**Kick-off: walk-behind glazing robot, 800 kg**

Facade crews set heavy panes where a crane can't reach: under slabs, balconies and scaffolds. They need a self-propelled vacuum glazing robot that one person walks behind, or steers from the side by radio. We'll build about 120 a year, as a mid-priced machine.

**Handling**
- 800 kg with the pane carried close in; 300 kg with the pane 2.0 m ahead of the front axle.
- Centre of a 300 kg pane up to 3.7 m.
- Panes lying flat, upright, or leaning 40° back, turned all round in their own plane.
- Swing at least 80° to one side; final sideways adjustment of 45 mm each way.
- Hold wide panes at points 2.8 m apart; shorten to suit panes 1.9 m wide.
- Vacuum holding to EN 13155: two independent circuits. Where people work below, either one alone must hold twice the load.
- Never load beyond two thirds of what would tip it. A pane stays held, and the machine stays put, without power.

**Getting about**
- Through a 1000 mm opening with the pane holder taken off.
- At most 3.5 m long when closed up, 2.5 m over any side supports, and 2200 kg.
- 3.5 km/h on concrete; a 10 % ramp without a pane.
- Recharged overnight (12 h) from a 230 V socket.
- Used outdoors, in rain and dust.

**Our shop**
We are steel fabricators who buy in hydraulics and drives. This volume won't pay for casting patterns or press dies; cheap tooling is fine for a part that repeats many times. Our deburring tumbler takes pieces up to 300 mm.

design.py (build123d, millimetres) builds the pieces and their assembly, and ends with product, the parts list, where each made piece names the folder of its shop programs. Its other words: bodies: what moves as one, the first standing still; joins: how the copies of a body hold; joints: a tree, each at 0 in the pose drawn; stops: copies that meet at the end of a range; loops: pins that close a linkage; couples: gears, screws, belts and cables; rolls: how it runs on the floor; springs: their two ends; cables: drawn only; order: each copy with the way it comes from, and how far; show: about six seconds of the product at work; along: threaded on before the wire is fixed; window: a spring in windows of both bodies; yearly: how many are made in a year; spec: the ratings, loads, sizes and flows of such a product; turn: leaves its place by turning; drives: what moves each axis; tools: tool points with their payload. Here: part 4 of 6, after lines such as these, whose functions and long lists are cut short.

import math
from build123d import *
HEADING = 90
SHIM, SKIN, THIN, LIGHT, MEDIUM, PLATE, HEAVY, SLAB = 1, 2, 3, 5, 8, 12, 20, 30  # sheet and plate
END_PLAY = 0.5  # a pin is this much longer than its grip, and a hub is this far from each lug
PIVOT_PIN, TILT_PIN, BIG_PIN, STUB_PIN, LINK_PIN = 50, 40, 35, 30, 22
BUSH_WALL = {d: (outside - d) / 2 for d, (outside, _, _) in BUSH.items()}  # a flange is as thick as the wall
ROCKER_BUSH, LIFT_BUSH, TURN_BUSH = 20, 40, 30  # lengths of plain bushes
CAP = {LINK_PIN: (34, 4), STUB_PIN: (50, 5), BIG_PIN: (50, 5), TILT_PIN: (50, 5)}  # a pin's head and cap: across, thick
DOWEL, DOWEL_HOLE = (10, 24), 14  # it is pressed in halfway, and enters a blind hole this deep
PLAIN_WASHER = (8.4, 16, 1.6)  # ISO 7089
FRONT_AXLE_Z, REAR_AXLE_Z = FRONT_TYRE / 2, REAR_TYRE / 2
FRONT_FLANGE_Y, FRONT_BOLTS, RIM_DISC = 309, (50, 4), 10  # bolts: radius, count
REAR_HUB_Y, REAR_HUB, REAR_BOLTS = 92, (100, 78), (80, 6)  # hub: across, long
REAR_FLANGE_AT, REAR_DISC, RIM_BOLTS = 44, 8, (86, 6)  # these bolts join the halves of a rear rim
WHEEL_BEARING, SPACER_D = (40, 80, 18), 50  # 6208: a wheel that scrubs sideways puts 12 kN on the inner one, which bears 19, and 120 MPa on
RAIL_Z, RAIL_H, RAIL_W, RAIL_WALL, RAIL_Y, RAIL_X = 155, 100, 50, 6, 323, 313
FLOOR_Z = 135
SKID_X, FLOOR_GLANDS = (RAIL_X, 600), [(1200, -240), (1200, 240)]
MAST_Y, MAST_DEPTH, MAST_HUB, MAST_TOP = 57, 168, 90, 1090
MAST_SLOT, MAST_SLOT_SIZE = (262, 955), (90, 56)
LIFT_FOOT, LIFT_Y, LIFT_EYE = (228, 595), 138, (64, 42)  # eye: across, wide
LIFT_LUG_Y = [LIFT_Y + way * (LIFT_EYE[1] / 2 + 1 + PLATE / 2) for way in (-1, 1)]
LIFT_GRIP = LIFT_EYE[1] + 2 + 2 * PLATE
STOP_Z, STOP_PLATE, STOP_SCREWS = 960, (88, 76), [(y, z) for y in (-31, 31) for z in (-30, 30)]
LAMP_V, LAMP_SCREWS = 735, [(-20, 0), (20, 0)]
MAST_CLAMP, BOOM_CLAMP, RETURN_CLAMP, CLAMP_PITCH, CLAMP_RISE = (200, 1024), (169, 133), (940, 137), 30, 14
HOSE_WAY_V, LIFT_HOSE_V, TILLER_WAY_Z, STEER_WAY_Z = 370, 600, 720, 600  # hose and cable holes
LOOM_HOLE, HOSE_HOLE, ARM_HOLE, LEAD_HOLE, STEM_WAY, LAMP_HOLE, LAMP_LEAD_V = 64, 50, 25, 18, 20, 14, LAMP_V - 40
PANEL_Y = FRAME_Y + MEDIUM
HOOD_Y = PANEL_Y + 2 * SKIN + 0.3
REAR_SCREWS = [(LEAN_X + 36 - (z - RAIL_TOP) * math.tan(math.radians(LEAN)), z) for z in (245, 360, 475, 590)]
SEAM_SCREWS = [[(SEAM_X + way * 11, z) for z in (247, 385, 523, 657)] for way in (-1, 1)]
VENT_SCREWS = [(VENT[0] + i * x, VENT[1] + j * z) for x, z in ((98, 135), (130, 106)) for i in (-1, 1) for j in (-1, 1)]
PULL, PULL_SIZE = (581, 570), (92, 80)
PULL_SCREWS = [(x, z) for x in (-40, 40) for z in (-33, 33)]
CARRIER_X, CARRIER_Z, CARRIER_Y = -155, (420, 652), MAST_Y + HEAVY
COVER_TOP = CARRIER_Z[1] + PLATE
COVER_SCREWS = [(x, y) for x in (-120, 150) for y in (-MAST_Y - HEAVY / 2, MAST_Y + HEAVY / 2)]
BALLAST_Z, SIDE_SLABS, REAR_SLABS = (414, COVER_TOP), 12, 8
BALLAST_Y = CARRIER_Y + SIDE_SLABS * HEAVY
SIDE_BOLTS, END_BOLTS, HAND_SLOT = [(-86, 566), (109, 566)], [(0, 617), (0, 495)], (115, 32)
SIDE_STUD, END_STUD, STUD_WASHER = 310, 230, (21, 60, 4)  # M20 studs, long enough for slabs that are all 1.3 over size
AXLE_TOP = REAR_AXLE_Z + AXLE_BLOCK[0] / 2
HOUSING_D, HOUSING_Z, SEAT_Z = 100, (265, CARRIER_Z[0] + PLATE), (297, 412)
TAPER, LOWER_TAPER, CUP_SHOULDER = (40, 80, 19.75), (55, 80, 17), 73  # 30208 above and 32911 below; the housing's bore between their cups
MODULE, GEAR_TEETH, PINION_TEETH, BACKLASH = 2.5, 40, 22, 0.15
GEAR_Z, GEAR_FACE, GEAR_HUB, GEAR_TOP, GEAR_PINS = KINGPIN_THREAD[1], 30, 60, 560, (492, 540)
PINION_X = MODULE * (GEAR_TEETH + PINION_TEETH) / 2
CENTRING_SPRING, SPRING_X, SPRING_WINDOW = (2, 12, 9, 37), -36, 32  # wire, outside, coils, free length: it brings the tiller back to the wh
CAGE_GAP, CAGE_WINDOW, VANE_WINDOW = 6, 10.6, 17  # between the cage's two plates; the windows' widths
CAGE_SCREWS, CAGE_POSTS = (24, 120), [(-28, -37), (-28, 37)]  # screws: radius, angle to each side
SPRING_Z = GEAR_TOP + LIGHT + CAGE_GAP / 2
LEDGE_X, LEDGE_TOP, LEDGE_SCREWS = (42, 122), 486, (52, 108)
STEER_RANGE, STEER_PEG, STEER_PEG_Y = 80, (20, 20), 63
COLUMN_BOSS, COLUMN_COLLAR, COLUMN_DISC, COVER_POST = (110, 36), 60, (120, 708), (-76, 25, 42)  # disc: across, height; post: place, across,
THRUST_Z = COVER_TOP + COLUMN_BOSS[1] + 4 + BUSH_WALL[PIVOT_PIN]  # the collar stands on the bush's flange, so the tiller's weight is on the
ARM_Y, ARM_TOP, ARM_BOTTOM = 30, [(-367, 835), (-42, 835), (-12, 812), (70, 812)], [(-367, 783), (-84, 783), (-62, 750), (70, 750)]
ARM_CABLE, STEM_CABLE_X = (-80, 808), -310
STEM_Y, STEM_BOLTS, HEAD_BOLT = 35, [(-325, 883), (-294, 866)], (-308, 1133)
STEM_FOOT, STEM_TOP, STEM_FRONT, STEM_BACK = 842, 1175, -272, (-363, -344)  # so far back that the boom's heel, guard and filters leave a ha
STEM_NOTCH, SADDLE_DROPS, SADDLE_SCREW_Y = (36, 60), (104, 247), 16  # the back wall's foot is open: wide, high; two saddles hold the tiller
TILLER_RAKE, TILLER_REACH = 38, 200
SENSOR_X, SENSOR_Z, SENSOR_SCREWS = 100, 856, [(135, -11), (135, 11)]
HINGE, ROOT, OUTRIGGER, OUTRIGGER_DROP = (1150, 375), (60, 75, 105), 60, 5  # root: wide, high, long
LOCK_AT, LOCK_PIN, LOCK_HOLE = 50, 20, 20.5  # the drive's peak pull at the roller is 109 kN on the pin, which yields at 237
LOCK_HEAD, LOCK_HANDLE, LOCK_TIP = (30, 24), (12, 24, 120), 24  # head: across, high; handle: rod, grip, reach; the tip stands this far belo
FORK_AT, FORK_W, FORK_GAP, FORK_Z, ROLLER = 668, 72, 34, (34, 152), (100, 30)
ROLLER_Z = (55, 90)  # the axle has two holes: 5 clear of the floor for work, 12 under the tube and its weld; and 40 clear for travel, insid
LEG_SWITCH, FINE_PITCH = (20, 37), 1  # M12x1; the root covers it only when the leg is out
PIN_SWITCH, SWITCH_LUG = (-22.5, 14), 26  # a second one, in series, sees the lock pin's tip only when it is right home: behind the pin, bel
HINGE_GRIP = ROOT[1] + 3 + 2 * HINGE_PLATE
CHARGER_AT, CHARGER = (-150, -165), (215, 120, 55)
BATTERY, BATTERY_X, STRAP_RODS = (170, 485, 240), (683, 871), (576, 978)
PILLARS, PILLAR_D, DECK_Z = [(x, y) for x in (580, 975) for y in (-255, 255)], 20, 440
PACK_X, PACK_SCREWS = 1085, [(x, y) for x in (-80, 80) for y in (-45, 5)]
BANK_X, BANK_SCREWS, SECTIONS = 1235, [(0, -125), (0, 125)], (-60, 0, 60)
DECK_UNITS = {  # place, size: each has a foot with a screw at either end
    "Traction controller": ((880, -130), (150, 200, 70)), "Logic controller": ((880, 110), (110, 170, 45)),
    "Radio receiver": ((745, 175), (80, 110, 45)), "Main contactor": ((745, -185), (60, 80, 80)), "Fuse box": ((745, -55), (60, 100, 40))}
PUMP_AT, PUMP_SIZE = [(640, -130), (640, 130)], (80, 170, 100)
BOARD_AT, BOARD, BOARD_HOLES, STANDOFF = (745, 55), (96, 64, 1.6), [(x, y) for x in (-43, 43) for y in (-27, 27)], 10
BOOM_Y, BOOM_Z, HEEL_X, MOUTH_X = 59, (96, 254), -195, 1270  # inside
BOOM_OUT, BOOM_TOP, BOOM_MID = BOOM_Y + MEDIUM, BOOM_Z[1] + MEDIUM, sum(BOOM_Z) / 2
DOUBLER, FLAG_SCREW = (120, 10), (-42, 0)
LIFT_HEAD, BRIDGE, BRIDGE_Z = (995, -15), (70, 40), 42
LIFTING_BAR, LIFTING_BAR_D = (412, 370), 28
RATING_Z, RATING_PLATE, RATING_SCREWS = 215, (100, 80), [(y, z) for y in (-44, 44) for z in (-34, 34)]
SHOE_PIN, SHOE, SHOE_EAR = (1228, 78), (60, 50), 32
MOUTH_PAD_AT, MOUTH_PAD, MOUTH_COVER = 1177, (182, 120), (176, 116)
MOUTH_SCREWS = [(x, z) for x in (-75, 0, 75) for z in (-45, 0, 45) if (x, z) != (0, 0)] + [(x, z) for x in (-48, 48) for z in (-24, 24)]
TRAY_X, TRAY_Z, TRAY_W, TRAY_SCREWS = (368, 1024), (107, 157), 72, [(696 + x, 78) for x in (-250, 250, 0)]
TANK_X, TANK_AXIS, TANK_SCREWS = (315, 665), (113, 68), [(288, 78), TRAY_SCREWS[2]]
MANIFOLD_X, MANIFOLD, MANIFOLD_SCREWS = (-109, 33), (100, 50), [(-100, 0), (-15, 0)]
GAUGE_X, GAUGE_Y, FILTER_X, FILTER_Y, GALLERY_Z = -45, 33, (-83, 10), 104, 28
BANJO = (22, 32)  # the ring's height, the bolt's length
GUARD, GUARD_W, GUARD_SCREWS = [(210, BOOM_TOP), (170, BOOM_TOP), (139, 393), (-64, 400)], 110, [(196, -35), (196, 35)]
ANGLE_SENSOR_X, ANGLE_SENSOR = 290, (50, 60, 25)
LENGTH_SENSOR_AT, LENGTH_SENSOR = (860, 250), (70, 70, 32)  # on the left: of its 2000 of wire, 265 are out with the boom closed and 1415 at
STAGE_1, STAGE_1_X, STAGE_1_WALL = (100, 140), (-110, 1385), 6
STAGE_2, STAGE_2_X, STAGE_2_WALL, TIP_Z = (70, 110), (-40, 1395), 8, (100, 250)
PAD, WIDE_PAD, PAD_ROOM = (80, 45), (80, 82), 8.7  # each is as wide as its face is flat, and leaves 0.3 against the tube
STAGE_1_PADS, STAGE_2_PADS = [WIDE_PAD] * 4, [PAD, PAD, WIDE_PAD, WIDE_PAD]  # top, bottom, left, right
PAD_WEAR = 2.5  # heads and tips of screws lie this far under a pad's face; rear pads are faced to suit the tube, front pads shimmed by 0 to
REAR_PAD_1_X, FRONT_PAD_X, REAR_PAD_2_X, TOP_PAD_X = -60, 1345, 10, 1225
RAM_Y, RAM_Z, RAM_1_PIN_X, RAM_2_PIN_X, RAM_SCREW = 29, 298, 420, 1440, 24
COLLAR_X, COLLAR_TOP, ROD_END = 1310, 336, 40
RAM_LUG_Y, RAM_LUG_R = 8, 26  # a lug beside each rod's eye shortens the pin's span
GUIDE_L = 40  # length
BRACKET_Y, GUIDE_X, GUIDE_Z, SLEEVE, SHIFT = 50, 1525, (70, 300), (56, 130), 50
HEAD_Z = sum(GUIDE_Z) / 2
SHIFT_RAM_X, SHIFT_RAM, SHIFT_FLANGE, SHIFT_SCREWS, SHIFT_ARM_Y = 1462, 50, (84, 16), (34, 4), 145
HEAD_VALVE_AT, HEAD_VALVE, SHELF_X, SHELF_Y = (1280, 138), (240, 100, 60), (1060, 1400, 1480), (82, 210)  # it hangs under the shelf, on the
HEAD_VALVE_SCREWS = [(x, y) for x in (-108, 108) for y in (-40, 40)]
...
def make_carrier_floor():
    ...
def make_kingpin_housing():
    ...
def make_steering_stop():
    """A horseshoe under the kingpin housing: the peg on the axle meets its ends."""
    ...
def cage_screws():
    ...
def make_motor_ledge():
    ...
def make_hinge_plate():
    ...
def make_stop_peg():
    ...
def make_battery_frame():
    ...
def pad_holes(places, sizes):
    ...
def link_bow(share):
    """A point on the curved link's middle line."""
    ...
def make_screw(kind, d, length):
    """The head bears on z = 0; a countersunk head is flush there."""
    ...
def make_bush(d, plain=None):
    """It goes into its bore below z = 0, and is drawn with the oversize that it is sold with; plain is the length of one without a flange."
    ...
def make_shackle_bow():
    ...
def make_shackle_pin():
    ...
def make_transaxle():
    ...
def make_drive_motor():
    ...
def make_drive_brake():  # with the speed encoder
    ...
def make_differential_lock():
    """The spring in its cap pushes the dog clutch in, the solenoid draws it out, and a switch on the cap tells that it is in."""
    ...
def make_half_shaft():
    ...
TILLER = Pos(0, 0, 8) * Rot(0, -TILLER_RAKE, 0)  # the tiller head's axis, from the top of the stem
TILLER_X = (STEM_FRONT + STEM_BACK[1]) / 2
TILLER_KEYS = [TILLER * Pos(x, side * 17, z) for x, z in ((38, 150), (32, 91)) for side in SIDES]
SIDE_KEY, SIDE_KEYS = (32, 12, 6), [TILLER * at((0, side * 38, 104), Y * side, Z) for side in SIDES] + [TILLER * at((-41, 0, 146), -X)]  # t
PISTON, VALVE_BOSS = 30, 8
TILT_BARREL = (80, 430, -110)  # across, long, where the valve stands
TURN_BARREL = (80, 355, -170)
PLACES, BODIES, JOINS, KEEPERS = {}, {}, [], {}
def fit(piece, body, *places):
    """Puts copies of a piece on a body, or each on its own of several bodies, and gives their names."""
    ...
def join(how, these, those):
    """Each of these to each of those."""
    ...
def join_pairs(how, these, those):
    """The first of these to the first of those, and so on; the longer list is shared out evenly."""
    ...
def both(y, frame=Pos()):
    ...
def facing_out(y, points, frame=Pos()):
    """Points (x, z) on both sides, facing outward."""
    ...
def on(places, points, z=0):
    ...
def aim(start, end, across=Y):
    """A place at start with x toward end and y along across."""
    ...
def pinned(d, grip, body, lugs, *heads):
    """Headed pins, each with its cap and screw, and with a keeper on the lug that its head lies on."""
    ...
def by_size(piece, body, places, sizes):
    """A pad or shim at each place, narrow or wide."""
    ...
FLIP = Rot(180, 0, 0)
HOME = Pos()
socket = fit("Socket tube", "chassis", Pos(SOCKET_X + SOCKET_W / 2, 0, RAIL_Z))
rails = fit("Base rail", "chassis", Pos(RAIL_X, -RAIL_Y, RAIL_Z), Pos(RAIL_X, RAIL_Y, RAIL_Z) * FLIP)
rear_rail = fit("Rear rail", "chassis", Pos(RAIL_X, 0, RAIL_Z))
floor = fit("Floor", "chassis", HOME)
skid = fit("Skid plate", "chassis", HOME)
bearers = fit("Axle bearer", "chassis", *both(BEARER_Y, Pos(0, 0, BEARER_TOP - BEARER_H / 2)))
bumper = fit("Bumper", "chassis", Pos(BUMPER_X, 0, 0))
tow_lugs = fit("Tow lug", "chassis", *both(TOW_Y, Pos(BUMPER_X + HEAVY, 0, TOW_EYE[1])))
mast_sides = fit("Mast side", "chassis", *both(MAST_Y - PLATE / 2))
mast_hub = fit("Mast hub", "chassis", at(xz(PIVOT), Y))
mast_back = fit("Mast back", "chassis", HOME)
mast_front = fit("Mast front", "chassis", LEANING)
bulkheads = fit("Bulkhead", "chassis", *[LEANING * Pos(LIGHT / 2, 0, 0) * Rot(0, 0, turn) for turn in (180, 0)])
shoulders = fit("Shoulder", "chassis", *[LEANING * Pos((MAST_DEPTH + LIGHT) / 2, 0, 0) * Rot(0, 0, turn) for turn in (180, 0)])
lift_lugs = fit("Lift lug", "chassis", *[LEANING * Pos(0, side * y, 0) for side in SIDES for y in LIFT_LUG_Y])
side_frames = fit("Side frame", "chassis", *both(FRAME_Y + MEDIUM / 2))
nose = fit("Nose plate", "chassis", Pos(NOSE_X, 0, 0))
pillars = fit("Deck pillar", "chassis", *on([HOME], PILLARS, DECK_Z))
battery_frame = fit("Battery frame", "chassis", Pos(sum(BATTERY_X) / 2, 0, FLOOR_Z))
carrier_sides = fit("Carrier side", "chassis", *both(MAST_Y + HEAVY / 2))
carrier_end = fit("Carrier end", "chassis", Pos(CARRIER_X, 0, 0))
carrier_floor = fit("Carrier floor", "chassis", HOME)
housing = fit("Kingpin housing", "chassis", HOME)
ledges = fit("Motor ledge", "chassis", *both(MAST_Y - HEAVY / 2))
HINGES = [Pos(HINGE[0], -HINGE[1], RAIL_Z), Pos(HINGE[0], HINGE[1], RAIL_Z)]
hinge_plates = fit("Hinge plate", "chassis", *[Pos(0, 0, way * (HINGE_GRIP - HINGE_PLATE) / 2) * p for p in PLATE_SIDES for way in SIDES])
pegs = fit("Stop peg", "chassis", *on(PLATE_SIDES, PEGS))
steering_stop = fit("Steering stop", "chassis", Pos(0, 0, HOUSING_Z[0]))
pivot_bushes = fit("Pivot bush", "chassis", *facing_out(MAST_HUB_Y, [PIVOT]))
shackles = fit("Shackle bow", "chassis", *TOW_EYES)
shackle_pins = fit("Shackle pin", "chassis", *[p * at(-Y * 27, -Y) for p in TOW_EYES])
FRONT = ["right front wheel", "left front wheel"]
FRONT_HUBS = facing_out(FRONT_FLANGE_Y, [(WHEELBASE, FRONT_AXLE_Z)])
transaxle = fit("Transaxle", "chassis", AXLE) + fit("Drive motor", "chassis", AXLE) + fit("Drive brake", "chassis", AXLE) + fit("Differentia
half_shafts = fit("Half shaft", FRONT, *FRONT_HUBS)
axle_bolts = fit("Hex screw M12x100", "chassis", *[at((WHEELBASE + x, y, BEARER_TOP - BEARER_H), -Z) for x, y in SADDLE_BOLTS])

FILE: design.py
front_rims, front_tyres = fit("Front rim", FRONT, *FRONT_HUBS), fit("Front tyre", FRONT, *FRONT_HUBS)
front_bolts = fit("Hex screw M12x25", FRONT, *on(FRONT_HUBS, circle_of(*FRONT_BOLTS, 45), RIM_DISC))

# Steering
REAR = ["right rear wheel", "left rear wheel"]
REAR_HUBS = facing_out(REAR_HUB_Y, [(0, REAR_AXLE_Z)])
BEARING_SEATS = [hub * Pos(0, 0, z) for hub in REAR_HUBS for z in (0, REAR_HUB[1] - WHEEL_BEARING[2])]
TAPER_SEATS = [at(Z * SEAT_Z[0], -Z), at(Z * SEAT_Z[1], Z)]
axle_block = fit("Axle block", "steering", Pos(0, 0, REAR_AXLE_Z))
kingpin = fit("Kingpin", "steering", HOME)
stubs = fit("Stub axle", "steering", *REAR_HUBS)
steering_peg = fit("Steering peg", "steering", Pos(0, -STEER_PEG_Y, AXLE_TOP))
join("weld", axle_block, kingpin + stubs + steering_peg)
taper_cups = fit("Lower taper cup", "chassis", TAPER_SEATS[0]) + fit("Taper cup", "chassis", TAPER_SEATS[1])
taper_cones = fit("Lower taper cone", "steering", TAPER_SEATS[0]) + fit("Taper cone", "steering", TAPER_SEATS[1])
kingpin_seal = fit("Kingpin seal", "chassis", Pos(0, 0, HOUSING_Z[0] + 1))
join("press", taper_cups + kingpin_seal, housing)
kingpin_nut = fit("Kingpin nut", "steering", Pos(0, 0, SEAT_Z[1] + TAPER[2]))
gear = fit("Steering gear", "steering", HOME)
gear_pins = fit("Spring pin", "steering", *[at((0, -GEAR_HUB / 2 + 2.5, z), Y) for z in GEAR_PINS])
join("press", gear_pins, gear)
CAGE = [Pos(0, 0, GEAR_TOP + z) for z in (0, LIGHT + CAGE_GAP)]
SPRING_ENDS = [Vector(SPRING_X, side * SPRING_WINDOW / 2, SPRING_Z) for side in SIDES]
cages, cage_spacers = fit("Spring cage", "steering", *CAGE), fit("Cage spacer", "steering", *on(CAGE[:1], CAGE_POSTS, LIGHT))
cage_fixings = fit("Sunk screw M4x12", "steering", *on(CAGE[:1], cage_screws(), LIGHT - 0.22))
cage_bolts, cage_nuts = fit("Button screw M4x25", "steering", *on(CAGE[1:], CAGE_POSTS, LIGHT)), fit("Lock nut M4", "steering", *[p * FLIP for p in on(CAGE[:1], CAGE_POSTS)])
centring_spring, vane = fit("Centring spring", "steering", at(SPRING_ENDS[0], Y)), fit("Tiller vane", "tiller", Pos(0, 0, SPRING_Z))
PINION = Pos(PINION_X, 0, 0) * Rot(0, 0, 180 / PINION_TEETH)
steering_motor = fit("Steering motor", "chassis", Pos(PINION_X, 0, LEDGE_TOP))
steering_shaft = fit("Steering shaft", "steering pinion", PINION * Pos(0, 0, LEDGE_TOP))
pinion = fit("Steering pinion", "steering pinion", PINION * Pos(0, 0, GEAR_Z))
pinion_bush = fit("Pinion bush", "chassis", Pos(PINION_X, 0, HOUSING_Z[1]))
join("press", pinion_bush, carrier_floor)
PINION_END = PINION * at(Z * CARRIER_Z[0], -Z)
pinion_cap = fit("Small cap", "steering pinion", PINION_END)
pinion_screw = fit("Button screw M10x35", "steering pinion", PINION_END * Pos(0, 0, CAP[LINK_PIN][1]))
motor_screws = fit("Cap screw M8x25", "chassis", *[Pos(x, side * (MAST_Y - HEAVY / 2), LEDGE_TOP + 10) for x in LEDGE_SCREWS for side in SIDES])
cover = fit("Carrier cover", "chassis", HOME)
column_boss = fit("Column boss", "chassis", Pos(0, 0, COVER_TOP))
column_bush = fit("Pivot bush", "chassis", Pos(0, 0, THRUST_Z - BUSH_WALL[PIVOT_PIN]))
cover_post = fit("Cover post", "chassis", Pos(COVER_POST[0], 0, COVER_TOP))
join("weld", column_boss + cover_post, cover)
join("press", column_bush, column_boss)
cover_screws = fit("Hex screw M8x25", "chassis", *on([HOME], COVER_SCREWS, COVER_TOP))
column, column_disc = fit("Steering column", "tiller", HOME), fit("Column disc", "tiller", Pos(0, 0, COLUMN_DISC[1]))
join("weld", column_disc, column)
arm_bottom, arm_top = fit("Arm bottom", "tiller", HOME), fit("Arm top", "tiller", HOME)
arm_sides = fit("Arm side", "tiller", *both(ARM_Y - LIGHT / 2))
stem_lugs = fit("Stem lug", "tiller", *both(ARM_Y - MEDIUM / 2))
join("weld", arm_bottom, column + arm_sides)
join("weld", arm_top, arm_sides + stem_lugs)
stem_sides = fit("Stem side", "tiller", *both(ARM_Y + LIGHT / 2))
STEM_SLOPE = math.degrees(math.atan2(STEM_BACK[1] - STEM_BACK[0], STEM_TOP - STEM_FOOT))
STEM_REAR = Pos(STEM_BACK[1] + THIN / 2, 0, STEM_TOP) * Rot(0, STEM_SLOPE, 0)
stem_walls = fit("Stem wall", "tiller", Pos(STEM_FRONT - THIN / 2, 0, STEM_TOP)) + fit("Stem back", "tiller", STEM_REAR)
join("weld", stem_sides[:1], stem_walls)
SADDLES = [STEM_REAR * at((THIN / 2, 0, -drop), X, Z) for drop in SADDLE_DROPS]
saddles = fit("Cable saddle", "tiller", *SADDLES)
saddle_screws = fit("Button screw M4x12", "tiller", *[p * FLIP for p in on(SADDLES, [(0, side * SADDLE_SCREW_Y) for side in SIDES], -THIN)])
stem_screws = fit("Button screw M8x16", "tiller", *facing_out(STEM_Y, STEM_BOLTS))
TILLER_HEAD = Pos(TILLER_X, 0, STEM_TOP)
GRIPS = TILLER_HEAD * TILLER * Pos(0, 0, TILLER_REACH)
tiller_head = (fit("Tiller head", "tiller", TILLER_HEAD) + fit("Belly button", "tiller", GRIPS) + fit("Thumb wheel", "tiller", *facing_out(48, [(0, 0)], GRIPS))
               + fit("Tiller key", "tiller", *[TILLER_HEAD * key for key in TILLER_KEYS]) + fit("Side key", "tiller", *[TILLER_HEAD * key for key in SIDE_KEYS]))
tiller_caps = fit("Small cap", "tiller", *facing_out(STEM_Y, [HEAD_BOLT]))
tiller_washers = fit("Washer M8", "tiller", *facing_out(STEM_Y + CAP[LINK_PIN][1], [HEAD_BOLT]))
tiller_screws = fit("Cap screw M8x25", "tiller", *facing_out(STEM_Y + CAP[LINK_PIN][1] + 2, [HEAD_BOLT]))
sensor_bracket = fit("Sensor bracket", "chassis", HOME)
steering_sensor = fit("Steering sensor", "chassis", Pos(0, 0, SENSOR_Z))
magnet = fit("Steering magnet", "tiller", Pos(0, 0, ARM_TOP[-1][1]))
join("glue", magnet, arm_top)
sensor_screws = fit("Button screw M6x16", "chassis", *on([HOME], SENSOR_SCREWS, COVER_TOP + LIGHT))
hubs = fit("Wheel hub", REAR, *REAR_HUBS)
hub_flanges = fit("Hub flange", REAR, *on(REAR_HUBS, [(0, 0)], REAR_FLANGE_AT))
join_pairs("weld", hubs, hub_flanges)
inner_rings, outer_rings = fit("Bearing inner ring", "steering", *BEARING_SEATS), fit("Bearing outer ring", REAR, *BEARING_SEATS)
join_pairs("press", outer_rings, hubs)
spacers = fit("Bearing spacer", "steering", *on(REAR_HUBS, [(0, 0)], WHEEL_BEARING[2]))
hub_washers = fit("Washer M20", "steering", *on(REAR_HUBS, [(0, 0)], REAR_HUB[1]))
hub_nuts = fit("Lock nut M20", "steering", *on(REAR_HUBS, [(0, 0)], REAR_HUB[1] + STUD_WASHER[2]))
REAR_RIMS = on(REAR_HUBS, [(0, 0)], REAR_FLANGE_AT + PLATE)
rear_rims, rear_tyres = fit("Rear rim", REAR, *REAR_RIMS), fit("Rear tyre", REAR, *REAR_RIMS)
rear_bolts = fit("Hex screw M12x20", REAR, *on(REAR_RIMS, circle_of(*REAR_BOLTS, 30), REAR_DISC))

# Ballast
REAR_FACE = CARRIER_X - REAR_SLABS * HEAVY
side_slabs = fit("Side slab", "chassis", *[p for k in range(SIDE_SLABS) for p in both(CARRIER_Y + (k + 0.5) * HEAVY)])
rear_slabs = fit("Rear slab", "chassis", *[Pos(CARRIER_X - k * HEAVY, 0, 0) for k in range(REAR_SLABS)])
STUD_SEATS = facing_out(BALLAST_Y, SIDE_BOLTS) + [at((REAR_FACE, y, z), -X) for y, z in END_BOLTS]
ballast_studs = (fit("Side stud", "chassis", *facing_out(MAST_Y + SIDE_STUD, SIDE_BOLTS))
                 + fit("End stud", "chassis", *[at((CARRIER_X + HEAVY - END_STUD, y, z), -X) for y, z in END_BOLTS]))
ballast_washers = fit("Washer M20", "chassis", *STUD_SEATS)
ballast_nuts = fit("Lock nut M20", "chassis", *on(STUD_SEATS, [(0, 0)], STUD_WASHER[2]))
charger = fit("Charger", "chassis", Pos(*CHARGER_AT, BALLAST_Z[1]))
join("rests", charger, side_slabs[4:12:2] + rear_slabs[1:5])

# Outriggers
OUTRIGGERS, ROLLERS, LOCKS = (["right " + name, "left " + name] for name in ("outrigger", "roller", "lock"))
OUTWARD = [HINGES[0] * Rot(0, 0, 180), HINGES[1]]
FORKS = [p * Pos(0, FORK_AT, -RAIL_Z) for p in OUTWARD]
roots = fit("Outrigger root", OUTRIGGERS, *OUTWARD)
outrigger_tubes = fit("Outrigger tube", OUTRIGGERS, *[p * Pos(0, ROOT[2] - ROOT[0] / 2, 0) * Rot(-OUTRIGGER_DROP, 0, 0) for p in OUTWARD])
fork_plates, fork_hoods = fit("Fork plate", OUTRIGGERS, *FORKS), fit("Fork hood", OUTRIGGERS, *FORKS)
for these, those in ((roots, outrigger_tubes), (outrigger_tubes, fork_plates), (fork_plates, fork_hoods)):
    join_pairs("weld", these, those)
ROLLER_AXES = [p * at((0, PLATE + FORK_GAP / 2, ROLLER_Z[0]), Y) for p in FORKS]
rollers = fit("Roller", ROLLERS, *ROLLER_AXES)
roller_axles = fit("Roller axle", OUTRIGGERS, *on(ROLLER_AXES, [(0, 0)], FORK_GAP / 2 + LIGHT))
hinge_pins = pinned(LINK_PIN, HINGE_GRIP, "chassis", hinge_plates[1::2], *on(HINGES, [(0, 0)], HINGE_GRIP / 2))
LOCK_SEATS = on(OUTWARD, [(0, LOCK_AT)], HINGE_GRIP / 2)
lock_pins = fit("Lock pin", LOCKS, *LOCK_SEATS)
lock_handles = fit("Lock handle", LOCKS, *[p * at((0, LOCK_HEAD[0] / 2, LOCK_HEAD[1] / 2), Y) for p in LOCK_SEATS])
LEG_SWITCHES = [at((HINGE[0] + LEG_SWITCH[0], side * (HINGE[1] + LEG_SWITCH[1]), RAIL_Z - HINGE_GRIP / 2), -Z) for side in SIDES]
SWITCH_LUGS = [Pos(HINGE[0] + PIN_SWITCH[0] + LIGHT / 2, side * (HINGE[1] + LOCK_AT), RAIL_Z - HINGE_GRIP / 2) for side in SIDES]
PIN_SWITCHES = [lug * at((-LIGHT / 2, 0, -PIN_SWITCH[1]), -X) for lug in SWITCH_LUGS]
switch_lugs = fit("Switch lug", "chassis", *SWITCH_LUGS)
join_pairs("weld", switch_lugs, hinge_plates[::2])
leg_switches = fit("Leg switch", "chassis", *LEG_SWITCHES, *PIN_SWITCHES)

# Inside the body
FLOOR, DECK, BATTERY_TOP = Pos(0, 0, FLOOR_Z), Pos(0, 0, DECK_Z + LIGHT), FLOOR_Z + BATTERY[2]
BATTERY_SEATS = on([FLOOR], [(x, 0) for x in BATTERY_X])
batteries, battery_liners = fit("Battery", "chassis", *BATTERY_SEATS), fit("Battery liner", "chassis", *BATTERY_SEATS)
join("glue", battery_liners, battery_frame)
STRAP_SEATS = on([HOME], [(x, 0) for x in STRAP_RODS], BATTERY_TOP + MEDIUM)
strap, strap_bolts = fit("Battery strap", "chassis", Pos(0, 0, BATTERY_TOP)), fit("Hex screw M12x260", "chassis", *STRAP_SEATS)
PACK, BANK = FLOOR * Pos(PACK_X, 0, 0), FLOOR * Pos(BANK_X, 0, 0)
power_pack = fit("Power pack", "chassis", PACK)
valve_bank = fit("Valve bank", "chassis", BANK)
glands = fit("Cable gland", "chassis", *on([FLOOR], FLOOR_GLANDS))
floor_screws = fit("Cap screw M10x30", "chassis", *on([PACK], PACK_SCREWS, 10), *on([BANK], BANK_SCREWS, 10))
deck = fit("Deck", "chassis", Pos(0, 0, DECK_Z))
deck_screws = fit("Button screw M8x16", "chassis", *on([DECK], PILLARS))
deck_units = [name for piece, (point, _) in DECK_UNITS.items() for name in fit(piece, "chassis", DECK * Pos(*point))] + fit("Vacuum pump", "chassis", *on([DECK], PUMP_AT))
unit_screws = fit("Cap screw M5x10", "chassis", *[p for point, size in [*DECK_UNITS.values(), *[(p, PUMP_SIZE) for p in PUMP_AT]] for p in on([DECK * Pos(*point)], foot_screws(size), 4)])
BOARD_SEAT = DECK * Pos(*BOARD_AT)
standoffs = fit("Board standoff", "chassis", *on([BOARD_SEAT], BOARD_HOLES))
board = fit("Vacuum board", "chassis", BOARD_SEAT * Pos(0, 0, STANDOFF))
board_screws = fit("Cap screw M3x6", "chassis", *on([BOARD_SEAT], BOARD_HOLES, STANDOFF + BOARD[2]))
STOP, LAMP = mast_back_at(STOP_Z), LEANING * at((MAST_DEPTH + PLATE, 0, LAMP_V), X, Y)
stop_plate = fit("Stop plate", "chassis", STOP)
stop_button = fit("Stop body", "chassis", STOP * Pos(0, 0, SKIN)) + fit("Stop head", "chassis", STOP * Pos(0, 0, SKIN))
stop_nut = fit("Stop nut", "chassis", STOP * FLIP)
stop_screws = fit("Button screw M5x8", "chassis", *on([STOP], STOP_SCREWS, SKIN))
lamp = fit("Signal lamp", "chassis", LAMP)
lamp_screws = fit("Button screw M6x16", "chassis", *on([LAMP], LAMP_SCREWS, 5))
AERIAL = at(xz(MAST_CLAMP, MAST_Y), Y)
aerial = fit("Aerial", "chassis", AERIAL)
grommets = [name for piece, body, place in (
    ("Loom grommet", "chassis", mast_back_at(TILLER_WAY_Z)), ("Motor grommet", "chassis", mast_back_at(STEER_WAY_Z)),
    ("Hose grommet", "chassis", LEANING * at((MAST_DEPTH + PLATE, 0, LIFT_HOSE_V), X)), ("Lamp grommet", "chassis", LEANING * at((MAST_DEPTH + PLATE, 0, LAMP_LEAD_V), X)),
    ("Hose way edging", "chassis", LEANING * at((MAST_DEPTH + PLATE, 0, HOSE_WAY_V), X, Z)),
    *[("Slot edging", "chassis", at(xz(MAST_SLOT, side * MAST_Y), Y * side, Plane(LEANING).z_dir)) for side in SIDES],
    ("Arm grommet", "tiller", at(xz(ARM_CABLE, -ARM_Y), -Y)), ("Stem grommet", "tiller", Pos(STEM_CABLE_X, 0, ARM_TOP[0][1]))) for name in fit(piece, body, place)]
join_pairs("snap", grommets, mast_back * 2 + mast_front * 3 + mast_sides + arm_sides[:1] + arm_top)

# Covers
rear_panels, front_panels = fit("Rear panel", "chassis", *both(PANEL_Y + SKIN / 2)), fit("Front panel", "chassis", *both(PANEL_Y + SKIN / 2))
vent_covers = fit("Vent cover", "chassis", *both(PANEL_Y + 1.5 * SKIN))
PULLS = facing_out(PANEL_Y + SKIN, [PULL])
pulls = [fit("Isolator body", "chassis", PULLS[0]) + fit("Isolator knob", "chassis", PULLS[0]), fit("Panel pull", "chassis", PULLS[1])]
pull_screws = fit("Button screw M4x12", "chassis", *on(PULLS, PULL_SCREWS, 3))
pull_nuts = fit("Lock nut M4", "chassis", *[p * FLIP for p in on(PULLS, PULL_SCREWS, -SKIN)])
rear_hood = fit("Hood top", "chassis", hood_frame(0))
hood = [fit(piece, "chassis", hood_frame(k))[0] for k, piece in enumerate(("Hood brow", "Hood slope", "Hood nose"))]
join("weld", hood[1:2], hood[::2])
panel_screws = fit("Button screw M6x12", "chassis", *facing_out(PANEL_Y + SKIN, REAR_SCREWS + SEAM_SCREWS[0] + SEAM_SCREWS[1]), *facing_out(PANEL_Y + 2 * SKIN, VENT_SCREWS))
lip_screws = fit("Button screw M6x12", "chassis", *facing_out(HOOD_Y, hood_screws(0, 1, 2)))

# Outer boom
boom_sides = fit("Boom side", "boom", *both(BOOM_Y + MEDIUM / 2, BOOM))
boom_top, boom_bottom, boom_heel = (fit(piece, "boom", BOOM) for piece in ("Boom top", "Boom bottom", "Boom heel"))
doublers = fit("Pivot doubler", "boom", *both(BOOM_OUT + DOUBLER[1] / 2, BOOM))
lifting_bar = fit("Lifting bar", "boom", BOOM * at(xz(LIFTING_BAR), Y))
bridge = fit("Lift bridge", "boom", BOOM * Pos(LIFT_HEAD[0], 0, BRIDGE_Z))
lift_ears = fit("Lift ear", "boom", *[BOOM * Pos(0, side * y, 0) for side in SIDES for y in LIFT_LUG_Y])
ram_lug_1 = fit("First ram lug", "boom", BOOM * Pos(0, -RAM_LUG_Y, 0))
join("weld", boom_sides, boom_top + boom_bottom + boom_heel + lifting_bar + bridge)
join("weld", bridge, lift_ears)
join("weld", boom_top, ram_lug_1)
join_pairs("weld", doublers, boom_sides)
FLAG_Y = BOOM_OUT + DOUBLER[1]
pivot_pin = fit("Pivot pin", "boom", BOOM * at((0, 0, 0), Y))
flags = fit("Pivot flag", "boom", *both(FLAG_Y + MEDIUM / 2, BOOM))
flag_screws = fit("Hex screw M16x30", "boom", *facing_out(FLAG_Y + MEDIUM, [(0, 0)], BOOM)) + fit("Button screw M8x16", "boom", *facing_out(FLAG_Y + MEDIUM, [FLAG_SCREW], BOOM))
RATING = BOOM * at((HEEL_X, 0, RATING_Z), -X)
rating_plate, rating_screws = fit("Rating plate", "boom", RATING), fit("Button screw M4x8", "boom", *on([RATING], RATING_SCREWS, SHIM))
MOUTH_SEATS, TOP_SEAT = facing_out(BOOM_Y, [(MOUTH_PAD_AT, BOOM_MID)], BOOM), BOOM * Pos(TOP_PAD_X, 0, BOOM_Z[1])
mouth_shims = fit("Mouth shim", "boom", *MOUTH_SEATS) + fit("Wide front shim", "boom", TOP_SEAT)
mouth_pads = fit("Mouth pad", "boom", *on(MOUTH_SEATS, [(0, 0)], -SHIM)) + fit("Wide front pad", "boom", TOP_SEAT * Pos(0, 0, -SHIM))
MOUTH_COVERS = on(MOUTH_SEATS, [(0, 0)], MEDIUM)
mouth_covers, mouth_screws = fit("Mouth cover", "boom", *MOUTH_COVERS), fit("Button screw M8x16", "boom", *on(MOUTH_COVERS, MOUTH_SCREWS, SKIN))
top_pad_screws = fit("Sunk screw M6x14", "boom", *pad_holes([TOP_SEAT * Pos(0, 0, MEDIUM - 0.18)], [WIDE_PAD]))
shoe = fit("Mouth shoe", "boom", BOOM * Pos(xz(SHOE_PIN)))
shoe_pin = pinned(STUB_PIN, 2 * BOOM_OUT, "boom", boom_sides[1:], BOOM * at(xz(SHOE_PIN, BOOM_OUT), Y))
trays = [fit(piece, "boom", BOOM * Pos(TRAY_SCREWS[2][0], side * BOOM_OUT, 0) * Rot(0, 0, 90 - side * 90))[0] for piece, side in zip(("Hose tray", "Chain tray"), SIDES)]
tray_screws = fit("Button screw M6x10", "boom", *facing_out(BOOM_OUT + SKIN, TRAY_SCREWS[:2], BOOM))
tanks = fit("Vacuum tank", "boom", *[BOOM * Pos(0, side * TANK_AXIS[0], TANK_AXIS[1]) * Rot(90 + side * 90, 0, 0) for side in SIDES])
tank_screws = fit("Button screw M6x12", "boom", *facing_out(BOOM_OUT + 6, TANK_SCREWS, BOOM))
DECK_OF_BOOM = BOOM * Pos(0, 0, BOOM_TOP)
manifold = fit("Vacuum manifold", "boom", DECK_OF_BOOM)
manifold_washers = [fit(piece, "boom", *on([DECK_OF_BOOM], MANIFOLD_SCREWS, MANIFOLD[1] + z)) for piece, z in (("Plain washer M8", 0), ("Washer M8", PLAIN_WASHER[2]))]

manifold_screws = fit("Cap screw M8x60", "boom", *on([DECK_OF_BOOM], MANIFOLD_SCREWS, MANIFOLD[1] + PLAIN_WASHER[2] + 2))
GAUGES = both(GAUGE_Y, DECK_OF_BOOM * Pos(GAUGE_X, 0, MANIFOLD[1]))
gauges = fit("Gauge case", "boom", *GAUGES) + fit("Gauge dial", "boom", *GAUGES)
RELEASES = [DECK_OF_BOOM * at((MANIFOLD_X[1], side * GAUGE_Y, GALLERY_Z), X, Z) for side in SIDES]
release_valves, banjo_bolts = fit("Release valve", "boom", *RELEASES), fit("Banjo bolt", "boom", *on(RELEASES, [(0, 0)], BANJO[0]))
FILTERS = [DECK_OF_BOOM * at((x, -MANIFOLD[0] / 2, GALLERY_Z), -Y, Z) for x in FILTER_X]
filters = [name for piece in ("Filter elbow", "Vacuum filter", "Filter coupler") for name in fit(piece, "boom", *FILTERS)]
OUTLET_SEATS = [DECK_OF_BOOM * place for place in OUTLETS]
outlets = fit("Tube elbow", "boom", *OUTLET_SEATS)
CLAMPS = [at(xz(MAST_CLAMP, -MAST_Y), -Y, (-4, 0, 3))] + facing_out(BOOM_OUT, [BOOM_CLAMP, RETURN_CLAMP], BOOM)
CLAMP_BODIES = ["chassis"] + ["boom"] * 4
clamps = fit("Hose clamp", CLAMP_BODIES, *CLAMPS)
clamp_screws = fit("Button screw M6x35", CLAMP_BODIES, *on(CLAMPS, [(0, 0)], 2 * CLAMP_RISE))
guard = fit("Gauge guard", "boom", BOOM)
guard_screws = fit("Button screw M6x10", "boom", *on([DECK_OF_BOOM], GUARD_SCREWS, THIN))
inclinometer = fit("Inclinometer", "boom", DECK_OF_BOOM * Pos(ANGLE_SENSOR_X, 0, 0))
inclinometer_screws = fit("Cap screw M5x10", "boom", *on([DECK_OF_BOOM * Pos(ANGLE_SENSOR_X, 0, 0)], foot_screws(ANGLE_SENSOR), 4))
REEL = BOOM * at(xz(LENGTH_SENSOR_AT, BOOM_OUT), Y, Z)
length_sensor, length_sensor_screws = fit("Length sensor", "boom", REEL), fit("Cap screw M5x10", "boom", *on([REEL], foot_screws(LENGTH_SENSOR), 4))

# Lift cylinders
LIFT_BARRELS, LIFT_RODS = (["right lift " + name, "left lift " + name] for name in ("barrel", "rod"))
LIFT_AIMS = [aim(spot(LEANING, *xz(LIFT_FOOT, side * LIFT_Y)), spot(BOOM, *xz(LIFT_HEAD, side * LIFT_Y))) for side in SIDES]
LIFT_ENDS = on(LIFT_AIMS, [(LIFT_RAM[1], 0)])
lift_barrels, lift_rods = fit("Lift barrel", LIFT_BARRELS, *LIFT_AIMS), fit("Lift rod", LIFT_RODS, *LIFT_ENDS)
lift_bushes = [fit("Lift bush", bodies, *[place * at(Y * LIFT_BUSH / 2, Y) for place in places]) for bodies, places in ((LIFT_BARRELS, LIFT_AIMS), (LIFT_RODS, LIFT_ENDS))]
join_pairs("press", lift_bushes[0] + lift_bushes[1], lift_barrels + lift_rods)
PRESSURE_PORTS = [place * Pos(*LIFT_PORT) for place in LIFT_AIMS]
pressure_sensors = fit("Pressure sensor", LIFT_BARRELS, *PRESSURE_PORTS)
foot_pins, head_pins = (pinned(BIG_PIN, LIFT_GRIP, body, lugs[::2], *[frame * at(xz(point, side * (LIFT_Y - LIFT_GRIP / 2)), -Y * side) for side in SIDES])
                        for body, lugs, frame, point in (("chassis", lift_lugs, LEANING, LIFT_FOOT), ("boom", lift_ears, BOOM, LIFT_HEAD)))

# Telescope
stage_1, stage_2 = fit("First stage", "first stage", BOOM), fit("Second stage", "second stage", BOOM)
collar = fit("Collar plate", "first stage", BOOM)
collar_straps = fit("Collar strap", "first stage", *[BOOM * p for p in pad_places(STAGE_1, FRONT_PAD_X)[:2]])
collar_cheeks = fit("Collar cheek", "first stage", *both(BRACKET_Y + PLATE / 2, BOOM))
join("weld", stage_1, collar + collar_straps + collar_cheeks)
join("weld", collar + collar_straps, collar_cheeks)
join("weld", collar, collar_straps[:1])
REAR_PADS = [(body, [BOOM * p for p in pad_places(section, x)], sizes)
             for body, section, x, sizes in (("first stage", STAGE_1, REAR_PAD_1_X, STAGE_1_PADS), ("second stage", STAGE_2, REAR_PAD_2_X, STAGE_2_PADS))]
rear_pads = [by_size("Rear pad", *stage) for stage in REAR_PADS]
rear_pad_screws = [fit("Sunk screw M6x14", body, *pad_holes(on(places, [(0, 0)], PAD_ROOM - PAD_WEAR), sizes)) for body, places, sizes in REAR_PADS]
front_shims, front_pads = (by_size(piece, "first stage", [BOOM * p for p in pad_places(STAGE_1, FRONT_PAD_X, STAGE_1_WALL + deep)], STAGE_2_PADS) for piece, deep in (("Front shim", 0), ("Front pad", SHIM)))
front_pad_screws = fit("Sunk screw M6x12", "first stage", *pad_holes([BOOM * p for p in pad_places(STAGE_1, FRONT_PAD_X, 0.18)], STAGE_2_PADS))
barrel_1, barrel_2 = (fit(piece, "first stage", BOOM * Pos(COLLAR_X, side * RAM_Y, RAM_Z)) for piece, side in (("First barrel", -1), ("Second barrel", 1)))
rod_1 = fit("First rod", "boom", BOOM * Pos(RAM_1_PIN_X, -RAM_Y, RAM_Z) * Rot(0, 0, 180))
rod_2, rod_end = (fit(piece, "second stage", BOOM * Pos(RAM_2_PIN_X - back, RAM_Y, RAM_Z)) for piece, back in (("Second rod", ROD_END), ("Rod end", 0)))
barrel_screws = fit("Cap screw M10x30", "first stage", *[BOOM * at((COLLAR_X + PLATE, side * RAM_Y, RAM_Z + way * RAM_SCREW), X) for side in SIDES for way in SIDES])
ram_1_pin = pinned(LINK_PIN, 2 * BOOM_OUT, "boom", boom_sides[1:], BOOM * at((RAM_1_PIN_X, BOOM_OUT, RAM_Z), Y))
tip_plate, shelf = fit("Tip plate", "second stage", BOOM), fit("Valve shelf", "second stage", BOOM)
tip_cheeks = fit("Tip cheek", "second stage", *both(BRACKET_Y + PLATE / 2, BOOM))
ram_lug_2 = fit("Second ram lug", "second stage", BOOM * Pos(0, RAM_LUG_Y, 0))
ram_2_pin = pinned(LINK_PIN, 2 * (BRACKET_Y + PLATE), "second stage", tip_cheeks[1:], BOOM * at((RAM_2_PIN_X, BRACKET_Y + PLATE, RAM_Z), Y))
GUIDES = [(GUIDE_X, z) for z in GUIDE_Z]
sleeves = fit("Guide sleeve", "second stage", *[BOOM * at(xz(p), Y) for p in GUIDES])
join("weld", tip_plate, stage_2 + tip_cheeks)
join("weld", tip_cheeks, sleeves + shelf)
join("weld", ram_lug_2, tip_plate + shelf)
guide_bushes = fit("Guide bush", "second stage", *facing_out(SLEEVE[1] / 2 - GUIDE_L, GUIDES, BOOM))
join_pairs("press", guide_bushes, sleeves * 2)
HEAD_VALVE_SEAT = BOOM * Pos(*HEAD_VALVE_AT, COLLAR_TOP)
head_valve = fit("Head valve", "second stage", HEAD_VALVE_SEAT)
head_valve_screws = fit("Button screw M8x20", "second stage", *on([HEAD_VALVE_SEAT], HEAD_VALVE_SCREWS, MEDIUM))

# Side shift
SHIFT_AXIS = BOOM * Pos(SHIFT_RAM_X, 0, HEAD_Z)
shift_barrel, shift_rod = fit("Shift barrel", "second stage", SHIFT_AXIS * Rot(0, 0, 90)), fit("Shift rod", "carriage", SHIFT_AXIS * Pos(0, SHIFT_ARM_Y, 0) * Rot(0, 0, 90))
shift_screws = fit("Button screw M8x25", "second stage", *on([SHIFT_AXIS * at(-Y * (BRACKET_Y + PLATE + SHIFT_FLANGE[1]), -Y)], circle_of(*SHIFT_SCREWS, 45)))
shift_rod_screw = fit("Hex screw M12x50", "carriage", SHIFT_AXIS * at(Y * (SHIFT_ARM_Y + SLAB), Y))
carriage = fit("Carriage plate", "carriage", BOOM)
guide_lugs = fit("Guide lug", "carriage", *[p for guide in GUIDES for p in both(CARRIAGE_Y + PLATE / 2, BOOM * Pos(xz(guide)))])
shift_arm = fit("Shift arm", "carriage", BOOM * Pos(0, SHIFT_ARM_Y, 0))
turn_lugs = fit("Turn lug", "carriage", *[BOOM * Pos(0, 0, z) for z in (TURN_LUG_Z[0] - PLATE, TURN_LUG_Z[1])])
turn_ribs = fit("Turn rib", "carriage", *[p for z, turn in ((TURN_LUG_Z[0] - PLATE, 180), (TURN_LUG_Z[1] + PLATE, 0)) for p in both(36, BOOM * Pos(CARRIAGE_FRONT, 0, z) * Rot(turn, 0, 0))])
TRUNNION_PLATES = (HEAD_Z - TURN_BLOCK / 2 - END_PLAY - PLATE, HEAD_Z + TURN_BLOCK / 2 + END_PLAY)
trunnion_plates = fit("Trunnion plate", "carriage", *[BOOM * Pos(0, 0, z) for z in TRUNNION_PLATES])
join("weld", carriage, guide_lugs + shift_arm + turn_lugs + turn_ribs + trunnion_plates)
join_pairs("weld", turn_ribs, turn_lugs)
guide_rods = fit("Guide rod", "carriage", *[BOOM * at(xz(p), Y) for p in GUIDES])
guide_caps = fit("Large cap", "carriage", *facing_out(CARRIAGE_Y + PLATE, GUIDES, BOOM))
guide_screws = fit("Button screw M10x20", "carriage", *facing_out(CARRIAGE_Y + PLATE + CAP[BIG_PIN][1], GUIDES, BOOM))

# Side turn
TURN_AIM = BOOM * aim(Vector(*TURN_TRUNNION, HEAD_Z), Vector(*TURN_EYE, HEAD_Z), Z)
TURN_VALVE = TURN_AIM * Pos(TURN_BARREL[2], 0, TURN_BARREL[0] / 2 + VALVE_BOSS)
turn_barrel, turn_valve = fit("Turn barrel", "turn barrel", TURN_AIM), fit("Holding valve", "turn barrel", TURN_VALVE)
turn_rod = fit("Turn rod", "turn rod", TURN_AIM * Pos(TURN_RAM[1], 0, 0))
turn_bushes = (fit("Trunnion bush", "turn barrel", *facing_out(TURN_BLOCK / 2, [(0, 0)], TURN_AIM))
               + fit("Turn bush", "turn rod", TURN_AIM * at((TURN_RAM[1], TURN_BUSH / 2, 0), Y)))
join_pairs("press", turn_bushes, turn_barrel * 2 + turn_rod)
TURN_SEATS = [BOOM * at((*TURN_TRUNNION, z), way) for z, way in ((TRUNNION_PLATES[0], -Z), (TRUNNION_PLATES[1] + PLATE, Z))]
turn_trunnions = fit("Trunnion pin", "carriage", *TURN_SEATS)
turn_trunnion_screws = fit("Button screw M6x16", "carriage", *on(TURN_SEATS, circle_of(*TRUNNION_SCREWS, 45), TRUNNION_FLANGE[1]))
neck_hub = fit("Neck hub", "head", BOOM * Pos(TURN_X, 0, HEAD_Z))
neck_plates = fit("Neck plate", "head", *[BOOM * Pos(0, 0, z) for z in (NECK_Z[0], NECK_Z[1] - PLATE)])
neck_sides = fit("Neck side", "head", *both(NECK_Y - PLATE / 2, BOOM))
LEVER_GRIP = TURN_ROD_EYE[1] + 2 + 2 * PLATE
levers = fit("Turn lever", "head", *[BOOM * Pos(0, 0, HEAD_Z + z) for z in (-LEVER_GRIP / 2, LEVER_GRIP / 2 - PLATE)])
head_back = fit("Head back", "head", BOOM)
cheeks = fit("Head cheek", "head", *both(CHEEK_Y + PLATE / 2, BOOM))
TILT_SEATS = facing_out(CHEEK_Y + PLATE, [TILT_AXIS], BOOM)
tilt_bosses = fit("Tilt boss", "head", *TILT_SEATS)
join("weld", neck_plates, neck_hub + neck_sides + head_back)
join("weld", head_back, neck_sides + cheeks + levers)
join("weld", levers, neck_sides[:1] + neck_hub)
join_pairs("weld", tilt_bosses, cheeks)
neck_bushes = fit("Neck bush", "head", *[BOOM * at((TURN_X, 0, HEAD_Z + way * NECK_HUB_Z), Z * way) for way in SIDES])
tilt_bushes = fit("Tilt bush", "head", *TILT_SEATS)
join("press", neck_bushes, neck_hub)
join_pairs("press", tilt_bushes, tilt_bosses)
turn_pin = pinned(BIG_PIN, TURN_LUG_Z[1] - TURN_LUG_Z[0] + 2 * PLATE, "carriage", turn_lugs[1:], BOOM * Pos(TURN_X, 0, TURN_LUG_Z[1] + PLATE))
lever_pin = pinned(STUB_PIN, LEVER_GRIP, "head", levers[1:], BOOM * Pos(*TURN_EYE, HEAD_Z + LEVER_GRIP / 2) * Rot(0, 0, 60))

# Tilt
TILT_AIM, LINK_AIM = BOOM * aim(xz(TILT_TRUNNION), xz(ROCKER_EYE)), BOOM * aim(xz(ROCKER_TIP), LINK_END)
TILT_VALVE = TILT_AIM * Pos(TILT_BARREL[2], 0, TILT_BARREL[0] / 2 + VALVE_BOSS)
tilt_barrel, tilt_valve = fit("Tilt barrel", "tilt barrel", TILT_AIM), fit("Holding valve", "tilt barrel", TILT_VALVE)
tilt_rod = fit("Tilt rod", "tilt rod", TILT_AIM * Pos(TILT_RAM[1], 0, 0))
tilt_ram_bushes = (fit("Trunnion bush", "tilt barrel", *facing_out(CHEEK_Y - END_PLAY, [(0, 0)], TILT_AIM))
                   + fit("Link bush", "tilt rod", *facing_out(EYE[1] / 2, [(TILT_RAM[1], 0)], TILT_AIM)))
join_pairs("press", tilt_ram_bushes, tilt_barrel + tilt_rod)
TILT_TRUNNIONS = facing_out(CHEEK_Y + PLATE, [TILT_TRUNNION], BOOM)
tilt_trunnions = fit("Trunnion pin", "head", *TILT_TRUNNIONS)
tilt_trunnion_screws = fit("Button screw M6x16", "head", *on(TILT_TRUNNIONS, circle_of(*TRUNNION_SCREWS, 45), TRUNNION_FLANGE[1]))
rocker_hub = fit("Rocker hub", "rocker", BOOM * at(xz(ROCKER_AXIS), Y))
rocker_plates = fit("Rocker plate", "rocker", *both(ROCKER_Y + PLATE / 2, BOOM))
rocker_bushes = fit("Rocker bush", "rocker", *facing_out(CHEEK_Y - 0.5, [ROCKER_AXIS], BOOM))
tip_bushes = fit("Link bush", "rocker", *facing_out(ROCKER_Y + PLATE, [ROCKER_TIP], BOOM))
join("weld", rocker_plates, rocker_hub)
join("press", rocker_bushes, rocker_hub)
join_pairs("press", tip_bushes, rocker_plates)
links = fit("Tilt link", "link", *both(LINK_Y + LINK_T / 2, LINK_AIM))
link_spacer = fit("Link spacer", "link", LINK_AIM * at(xz(tuple(link_bow(0.76))), Y))
link_bushes = fit("Link bush", "link", *facing_out(LINK_Y + LINK_T, [(LINK_LENGTH, 0)], LINK_AIM))
join("weld", links, link_spacer)
join_pairs("press", link_bushes, links)
rocker_pin = pinned(LINK_PIN, 2 * (CHEEK_Y + PLATE), "head", cheeks[1:], BOOM * at(xz(ROCKER_AXIS, CHEEK_Y + PLATE), Y))
eye_pin = pinned(LINK_PIN, 2 * (ROCKER_Y + PLATE), "rocker", rocker_plates[1:], BOOM * at(xz(ROCKER_EYE, ROCKER_Y + PLATE), Y, -Z))
tip_pin = pinned(LINK_PIN, 2 * (LINK_Y + LINK_T), "link", links[1:], LINK_AIM * at(Y * (LINK_Y + LINK_T), Y))
tilt_plate = fit("Tilt plate", "tilt bracket", TILT)
tilt_ears = fit("Tilt ear", "tilt bracket", *both(EAR_Y + PLATE / 2, TILT))
link_lugs = fit("Link lug", "tilt bracket", *both(LINK_LUG_Y + PLATE / 2, TILT))
join("weld", tilt_plate, tilt_ears + link_lugs)
tilt_pins = fit("Tilt pin", "tilt bracket", *[TILT * at(Y * (side * TILT_BOSS[1]), -Y * side) for side in SIDES])
tilt_caps = fit("Tilt cap", "tilt bracket", *facing_out(EAR_Y + PLATE, [(0, 0)], TILT))
tilt_screws = fit("Hex screw M16x30", "tilt bracket", *facing_out(EAR_Y + PLATE + MEDIUM, [(0, 0)], TILT))
lug_pin = pinned(LINK_PIN, 2 * (LINK_LUG_Y + PLATE), "tilt bracket", link_lugs[:1], TILT * at(xz(LINK_FOOT, -LINK_LUG_Y - PLATE), -Y))
rotator = [name for piece in ("Rotator", "Rotator motor", "Vacuum swivel", "Rotator encoder") for name in fit(piece, "tilt bracket", FRAME)]
ring = fit("Slewing ring", "cup frame", FRAME)
DOWEL_PAIR = ("Dowel", "Diamond pin")
rotator_dowels = [fit(piece, "tilt bracket", FRAME * at((ROTATOR_X[0] - DOWEL[1] / 2, y, 0), X, Z))[0] for piece, y in zip(DOWEL_PAIR, ROTATOR_DOWELS)]
join("press", rotator_dowels, tilt_plate)
rotator_screws = fit("Cap screw M10x35", "tilt bracket", *[FRAME * at((TILT_PLATE_X, y, z), -X) for y, z in circle_of(*ROTATOR_SCREWS, 30)])

# The head's hose clamps: on the carriage, the neck and inside the head for the vacuum lines; on the left cheek and ear for the rotator's hoses
PAD_BODIES = ["carriage", "head", "head", "head", "tilt bracket"]
PAD_SEATS = [BOOM * Pos(CARRIAGE_X + HEAVY / 2, 0, GUIDE_Z[1] + 32), BOOM * Pos(NECK_CLAMP_X, 0, NECK_Z[1]), BOOM * at((HEAD_BACK_X + HEAVY, 0, BACK_CLAMP_Z), X, -Z),
             BOOM * at(xz(CHEEK_CLAMP, CHEEK_Y + PLATE), Y, -Z), TILT * at(xz(EAR_CLAMP, EAR_Y + PLATE), Y, Z)]
HEAD_CLAMPS = on(PAD_SEATS, [(0, 0)], CLAMP_PAD[2])
clamp_pads, head_clamps = fit("Clamp pad", PAD_BODIES, *PAD_SEATS), fit("Hose clamp", PAD_BODIES, *HEAD_CLAMPS)
head_clamp_screws = fit("Button screw M6x35", PAD_BODIES, *on(HEAD_CLAMPS, [(0, 0)], 2 * CLAMP_RISE))
join_pairs("weld", clamp_pads, carriage + neck_plates[1:] + head_back + cheeks[1:] + tilt_ears[1:])

# Cup frame
TUBES = FRAME * Pos(TUBE_X, 0, 0)
ARMS, UP_AND_DOWN = [TUBES * Rot(-side * 90, 0, 0) for side in SIDES], [Rot(0, 0, 0), FLIP]
STAR_FRONT = BEAM / 2 + PLATE
rear_star, front_star = fit("Rear star", "cup frame", TUBES * Pos(-STAR_FRONT, 0, 0)), fit("Front star", "cup frame", TUBES * Pos(BEAM / 2, 0, 0))
ring_dowels = [fit(piece, "cup frame", TUBES * at((-BEAM / 2, y, 0), -X, Z))[0] for piece, y in zip(DOWEL_PAIR, RING_DOWELS)]
join("press", ring_dowels, rear_star)
ring_screws = fit("Cap screw M10x30", "cup frame", *[TUBES * at((-BEAM / 2, y, z), X) for y, z in RING_SCREWS])
beam = fit("Beam", "cup frame", ARMS[1])
middle_uprights = fit("Middle upright", "cup frame", *[TUBES * turn for turn in UP_AND_DOWN])
star_packers = fit("Star packer", "cup frame", *on([TUBES * turn for turn in UP_AND_DOWN], [(way * (TUBE + STAR_PACKER) / 2, 0) for way in SIDES]))
join_pairs("weld", star_packers, middle_uprights)
star_bolts = fit("Hex screw M12x100", "cup frame", *[TUBES * at((STAR_FRONT, y, z), X) for y, z in circle_of(STAR_BOLT, 4)])
star_nuts = fit("Lock nut M12", "cup frame", *[TUBES * at((-STAR_FRONT, y, z), -X) for y, z in circle_of(STAR_BOLT, 4)])
star_screws = fit("Hex screw M12x80", "cup frame", *[TUBES * at((STAR_FRONT, y, z), X) for y, z in circle_of(STAR_INNER_BOLT, 2, 90)])
extensions, splices = fit("Beam extension", "cup frame", *ARMS), fit("Beam splice", "cup frame", *ARMS)
splice_pins = fit("Splice pin", "cup frame", *[arm * at((-BEAM / 2, 0, EXTENSION_HOLES[0]), X) for arm in ARMS])
join_pairs("press", splice_pins, extensions)
join_pairs("press", splice_pins, splices)
SPLICE_SEATS = [TUBES * Pos(0, side * y, 0) for side in SIDES for y in SPLICE_BOLTS]
splice_bolts, splice_nuts = fit("Hex screw M12x80", "cup frame", *on(SPLICE_SEATS, [(0, 0)], BEAM / 2)), fit("Lock nut M12", "cup frame", *[p * at(-Z * BEAM / 2, -Z) for p in SPLICE_SEATS])
CROSSINGS = both(UPRIGHT_Y, TUBES)
UPRIGHTS = [p * turn for p in CROSSINGS for turn in UP_AND_DOWN]
end_uprights = fit("End upright", "cup frame", *UPRIGHTS)
JOINT_SIDES = [("Joint", -1, STAR_PACKER), ("Front joint", 1, FRONT_PACKER)]
joint_packers = [fit(f"{name} packer", "cup frame", *on(UPRIGHTS, [(way * (TUBE + thick) / 2, 0)], UPRIGHT_FOOT + 2)) for name, way, thick in JOINT_SIDES]
joint_plates = [fit(f"{name} plate", "cup frame", *on(CROSSINGS, [(way * (TUBE / 2 + thick + LIGHT / 2), 0)])) for name, way, thick in JOINT_SIDES]
for packers, plates in zip(joint_packers, joint_plates):
    join_pairs("weld", packers, end_uprights)
    join_pairs("weld", packers, plates)
joint_bolts = fit("Hex screw M12x80", "cup frame", *[p * at(-X * (BEAM / 2 + LIGHT), -X) for p in CROSSINGS])
joint_nuts = fit("Lock nut M12", "cup frame", *[p * at(X * BEAM / 2, X) for p in CROSSINGS])
tube_straps = fit("Tube strap", "cup frame", *[arm * Pos(0, 0, y) for arm in ARMS for y in STRAP_Y])
upright_straps = fit("Upright strap", "cup frame", UPRIGHTS[0] * Pos(0, 0, UPRIGHT_STRAPS[0]), TUBES * FLIP * Pos(0, 0, UPRIGHT_STRAPS[1]))
join("tie", tube_straps, beam)
join_pairs("tie", upright_straps, [end_uprights[0], middle_uprights[1]])

# Cups
CUP_POINTS = [(y, way * z) for y, z in ((-UPRIGHT_Y, END_CUP_Z), (0, MIDDLE_CUP_Z), (UPRIGHT_Y, END_CUP_Z)) for way in (1, -1)]
CUPS = [f"cup {k + 1}" for k in range(len(CUP_POINTS))]
HOLDERS = [TUBES * Pos(HOLDER_SHIFT, y, z) for y, z in CUP_POINTS]
GUIDE_SEATS = [holder * at(X * HOLDER / 2, X, -Y if y > 0 else Y) for holder, (y, _) in zip(HOLDERS, CUP_POINTS)]
STEMS = on(GUIDE_SEATS, [(0, 0)], CUP_ROOM)
DISCS = on(STEMS, [(0, 0)], MEDIUM)
holders, stem_guides = fit("Cup holder", "cup frame", *HOLDERS), fit("Stem guide", "cup frame", *GUIDE_SEATS)
knobs = fit("Holder knob", "cup frame", *[p * at(Y * TUBE / 2, Y) for p in HOLDERS])
cup_springs = fit("Cup spring", "cup frame", *GUIDE_SEATS)
stems, cup_plates = fit("Cup stem", CUPS, *STEMS), fit("Cup plate", CUPS, *STEMS)
stem_studs = fit("Stem stud", CUPS, *on(DISCS, [(0, 0)], -2))
discs, cup_pads = fit("Cup disc", CUPS, *DISCS), fit("Cup pad", CUPS, *on(DISCS, [(0, 0)], CUP_DISC[1]))
for these, those in ((stem_guides, holders), (stems, cup_plates), (stem_studs, cup_plates)):
    join_pairs("weld", these, those)
join_pairs("glue", cup_pads, discs)
cup_screws = fit("Button screw M8x20", CUPS, *[p * FLIP for p in on(STEMS, CUP_SCREWS)])
CUP_ELBOWS = [p * FLIP for p in on(DISCS, [(CUP_PORT, 0)])]
cup_elbows = fit("Tube elbow", CUPS, *CUP_ELBOWS)
stem_nuts = fit("Lock nut M12", CUPS, *[p * at(-X * HOLDER / 2, -X) for p in HOLDERS])

def copies(piece, shape):
    return [Rot(0, 0, HEADING) * place * shape for place in PLACES[piece]]


if __name__ == "__main__":
    assembly = Compound(children=[
        *copies("Socket tube", deburred_tube(make_socket_tube())),  # Socket tube
        *copies("Base rail", make_base_rail()),  # Base rail
        *copies("Rear rail", make_rear_rail()),  # Rear rail
        *copies("Floor", deburred(make_floor(), SLAB, mouths=True)),  # Floor
        *copies("Skid plate", deburred(make_skid_plate(), PLATE)),  # Skid plate
        *copies("Axle bearer", deburred_tube(make_axle_bearer())),  # Axle bearer
        *copies("Bumper", deburred(make_bumper(), HEAVY)),  # Bumper
        *copies("Tow lug", make_tow_lug()),  # Tow lug
        *copies("Mast side", deburred(make_mast_side(), PLATE)),  # Mast side
        *copies("Mast hub", make_mast_hub()),  # Mast hub
        *copies("Mast back", deburred(make_mast_back(), LIGHT)),  # Mast back
        *copies("Mast front", deburred(make_mast_front(), PLATE)),  # Mast front
        *copies("Bulkhead", deburred(make_bulkhead(), LIGHT)),  # Bulkhead
        *copies("Shoulder", make_shoulder()),  # Shoulder
        *copies("Lift lug", make_lift_lug()),  # Lift lug
        *copies("Side frame", make_side_frame()),  # Side frame
        *copies("Nose plate", deburred(make_nose_plate(), THIN)),  # Nose plate
        *copies("Deck pillar", make_deck_pillar()),  # Deck pillar
        *copies("Battery frame", make_battery_frame()),  # Battery frame
        *copies("Carrier side", make_carrier_side()),  # Carrier side
        *copies("Carrier end", make_carrier_end()),  # Carrier end
        *copies("Carrier floor", make_carrier_floor()),  # Carrier floor
        *copies("Kingpin housing", make_kingpin_housing()),  # Kingpin housing
        *copies("Motor ledge", make_motor_ledge()),  # Motor ledge
        *copies("Hinge plate", make_hinge_plate()),  # Hinge plate
        *copies("Stop peg", make_stop_peg()),  # Stop peg
        *copies("Steering stop", make_steering_stop()),  # Steering stop
        *copies("Pivot bush", make_bush(PIVOT_PIN)),  # Pivot bush
        *copies("Shackle bow", make_shackle_bow()),  # Shackle bow
        *copies("Shackle pin", make_shackle_pin()),  # Shackle pin
        *copies("Transaxle", make_transaxle()),  # Transaxle
        *copies("Drive motor", make_drive_motor()),  # Drive motor
        *copies("Drive brake", make_drive_brake()),  # Drive brake
        *copies("Differential lock", make_differential_lock()),  # Differential lock
        *copies("Half shaft", make_half_shaft()),  # Half shaft
        *copies("Hex screw M12x100", make_screw("Hex", 12, 100)),  # Hex screw M12x100
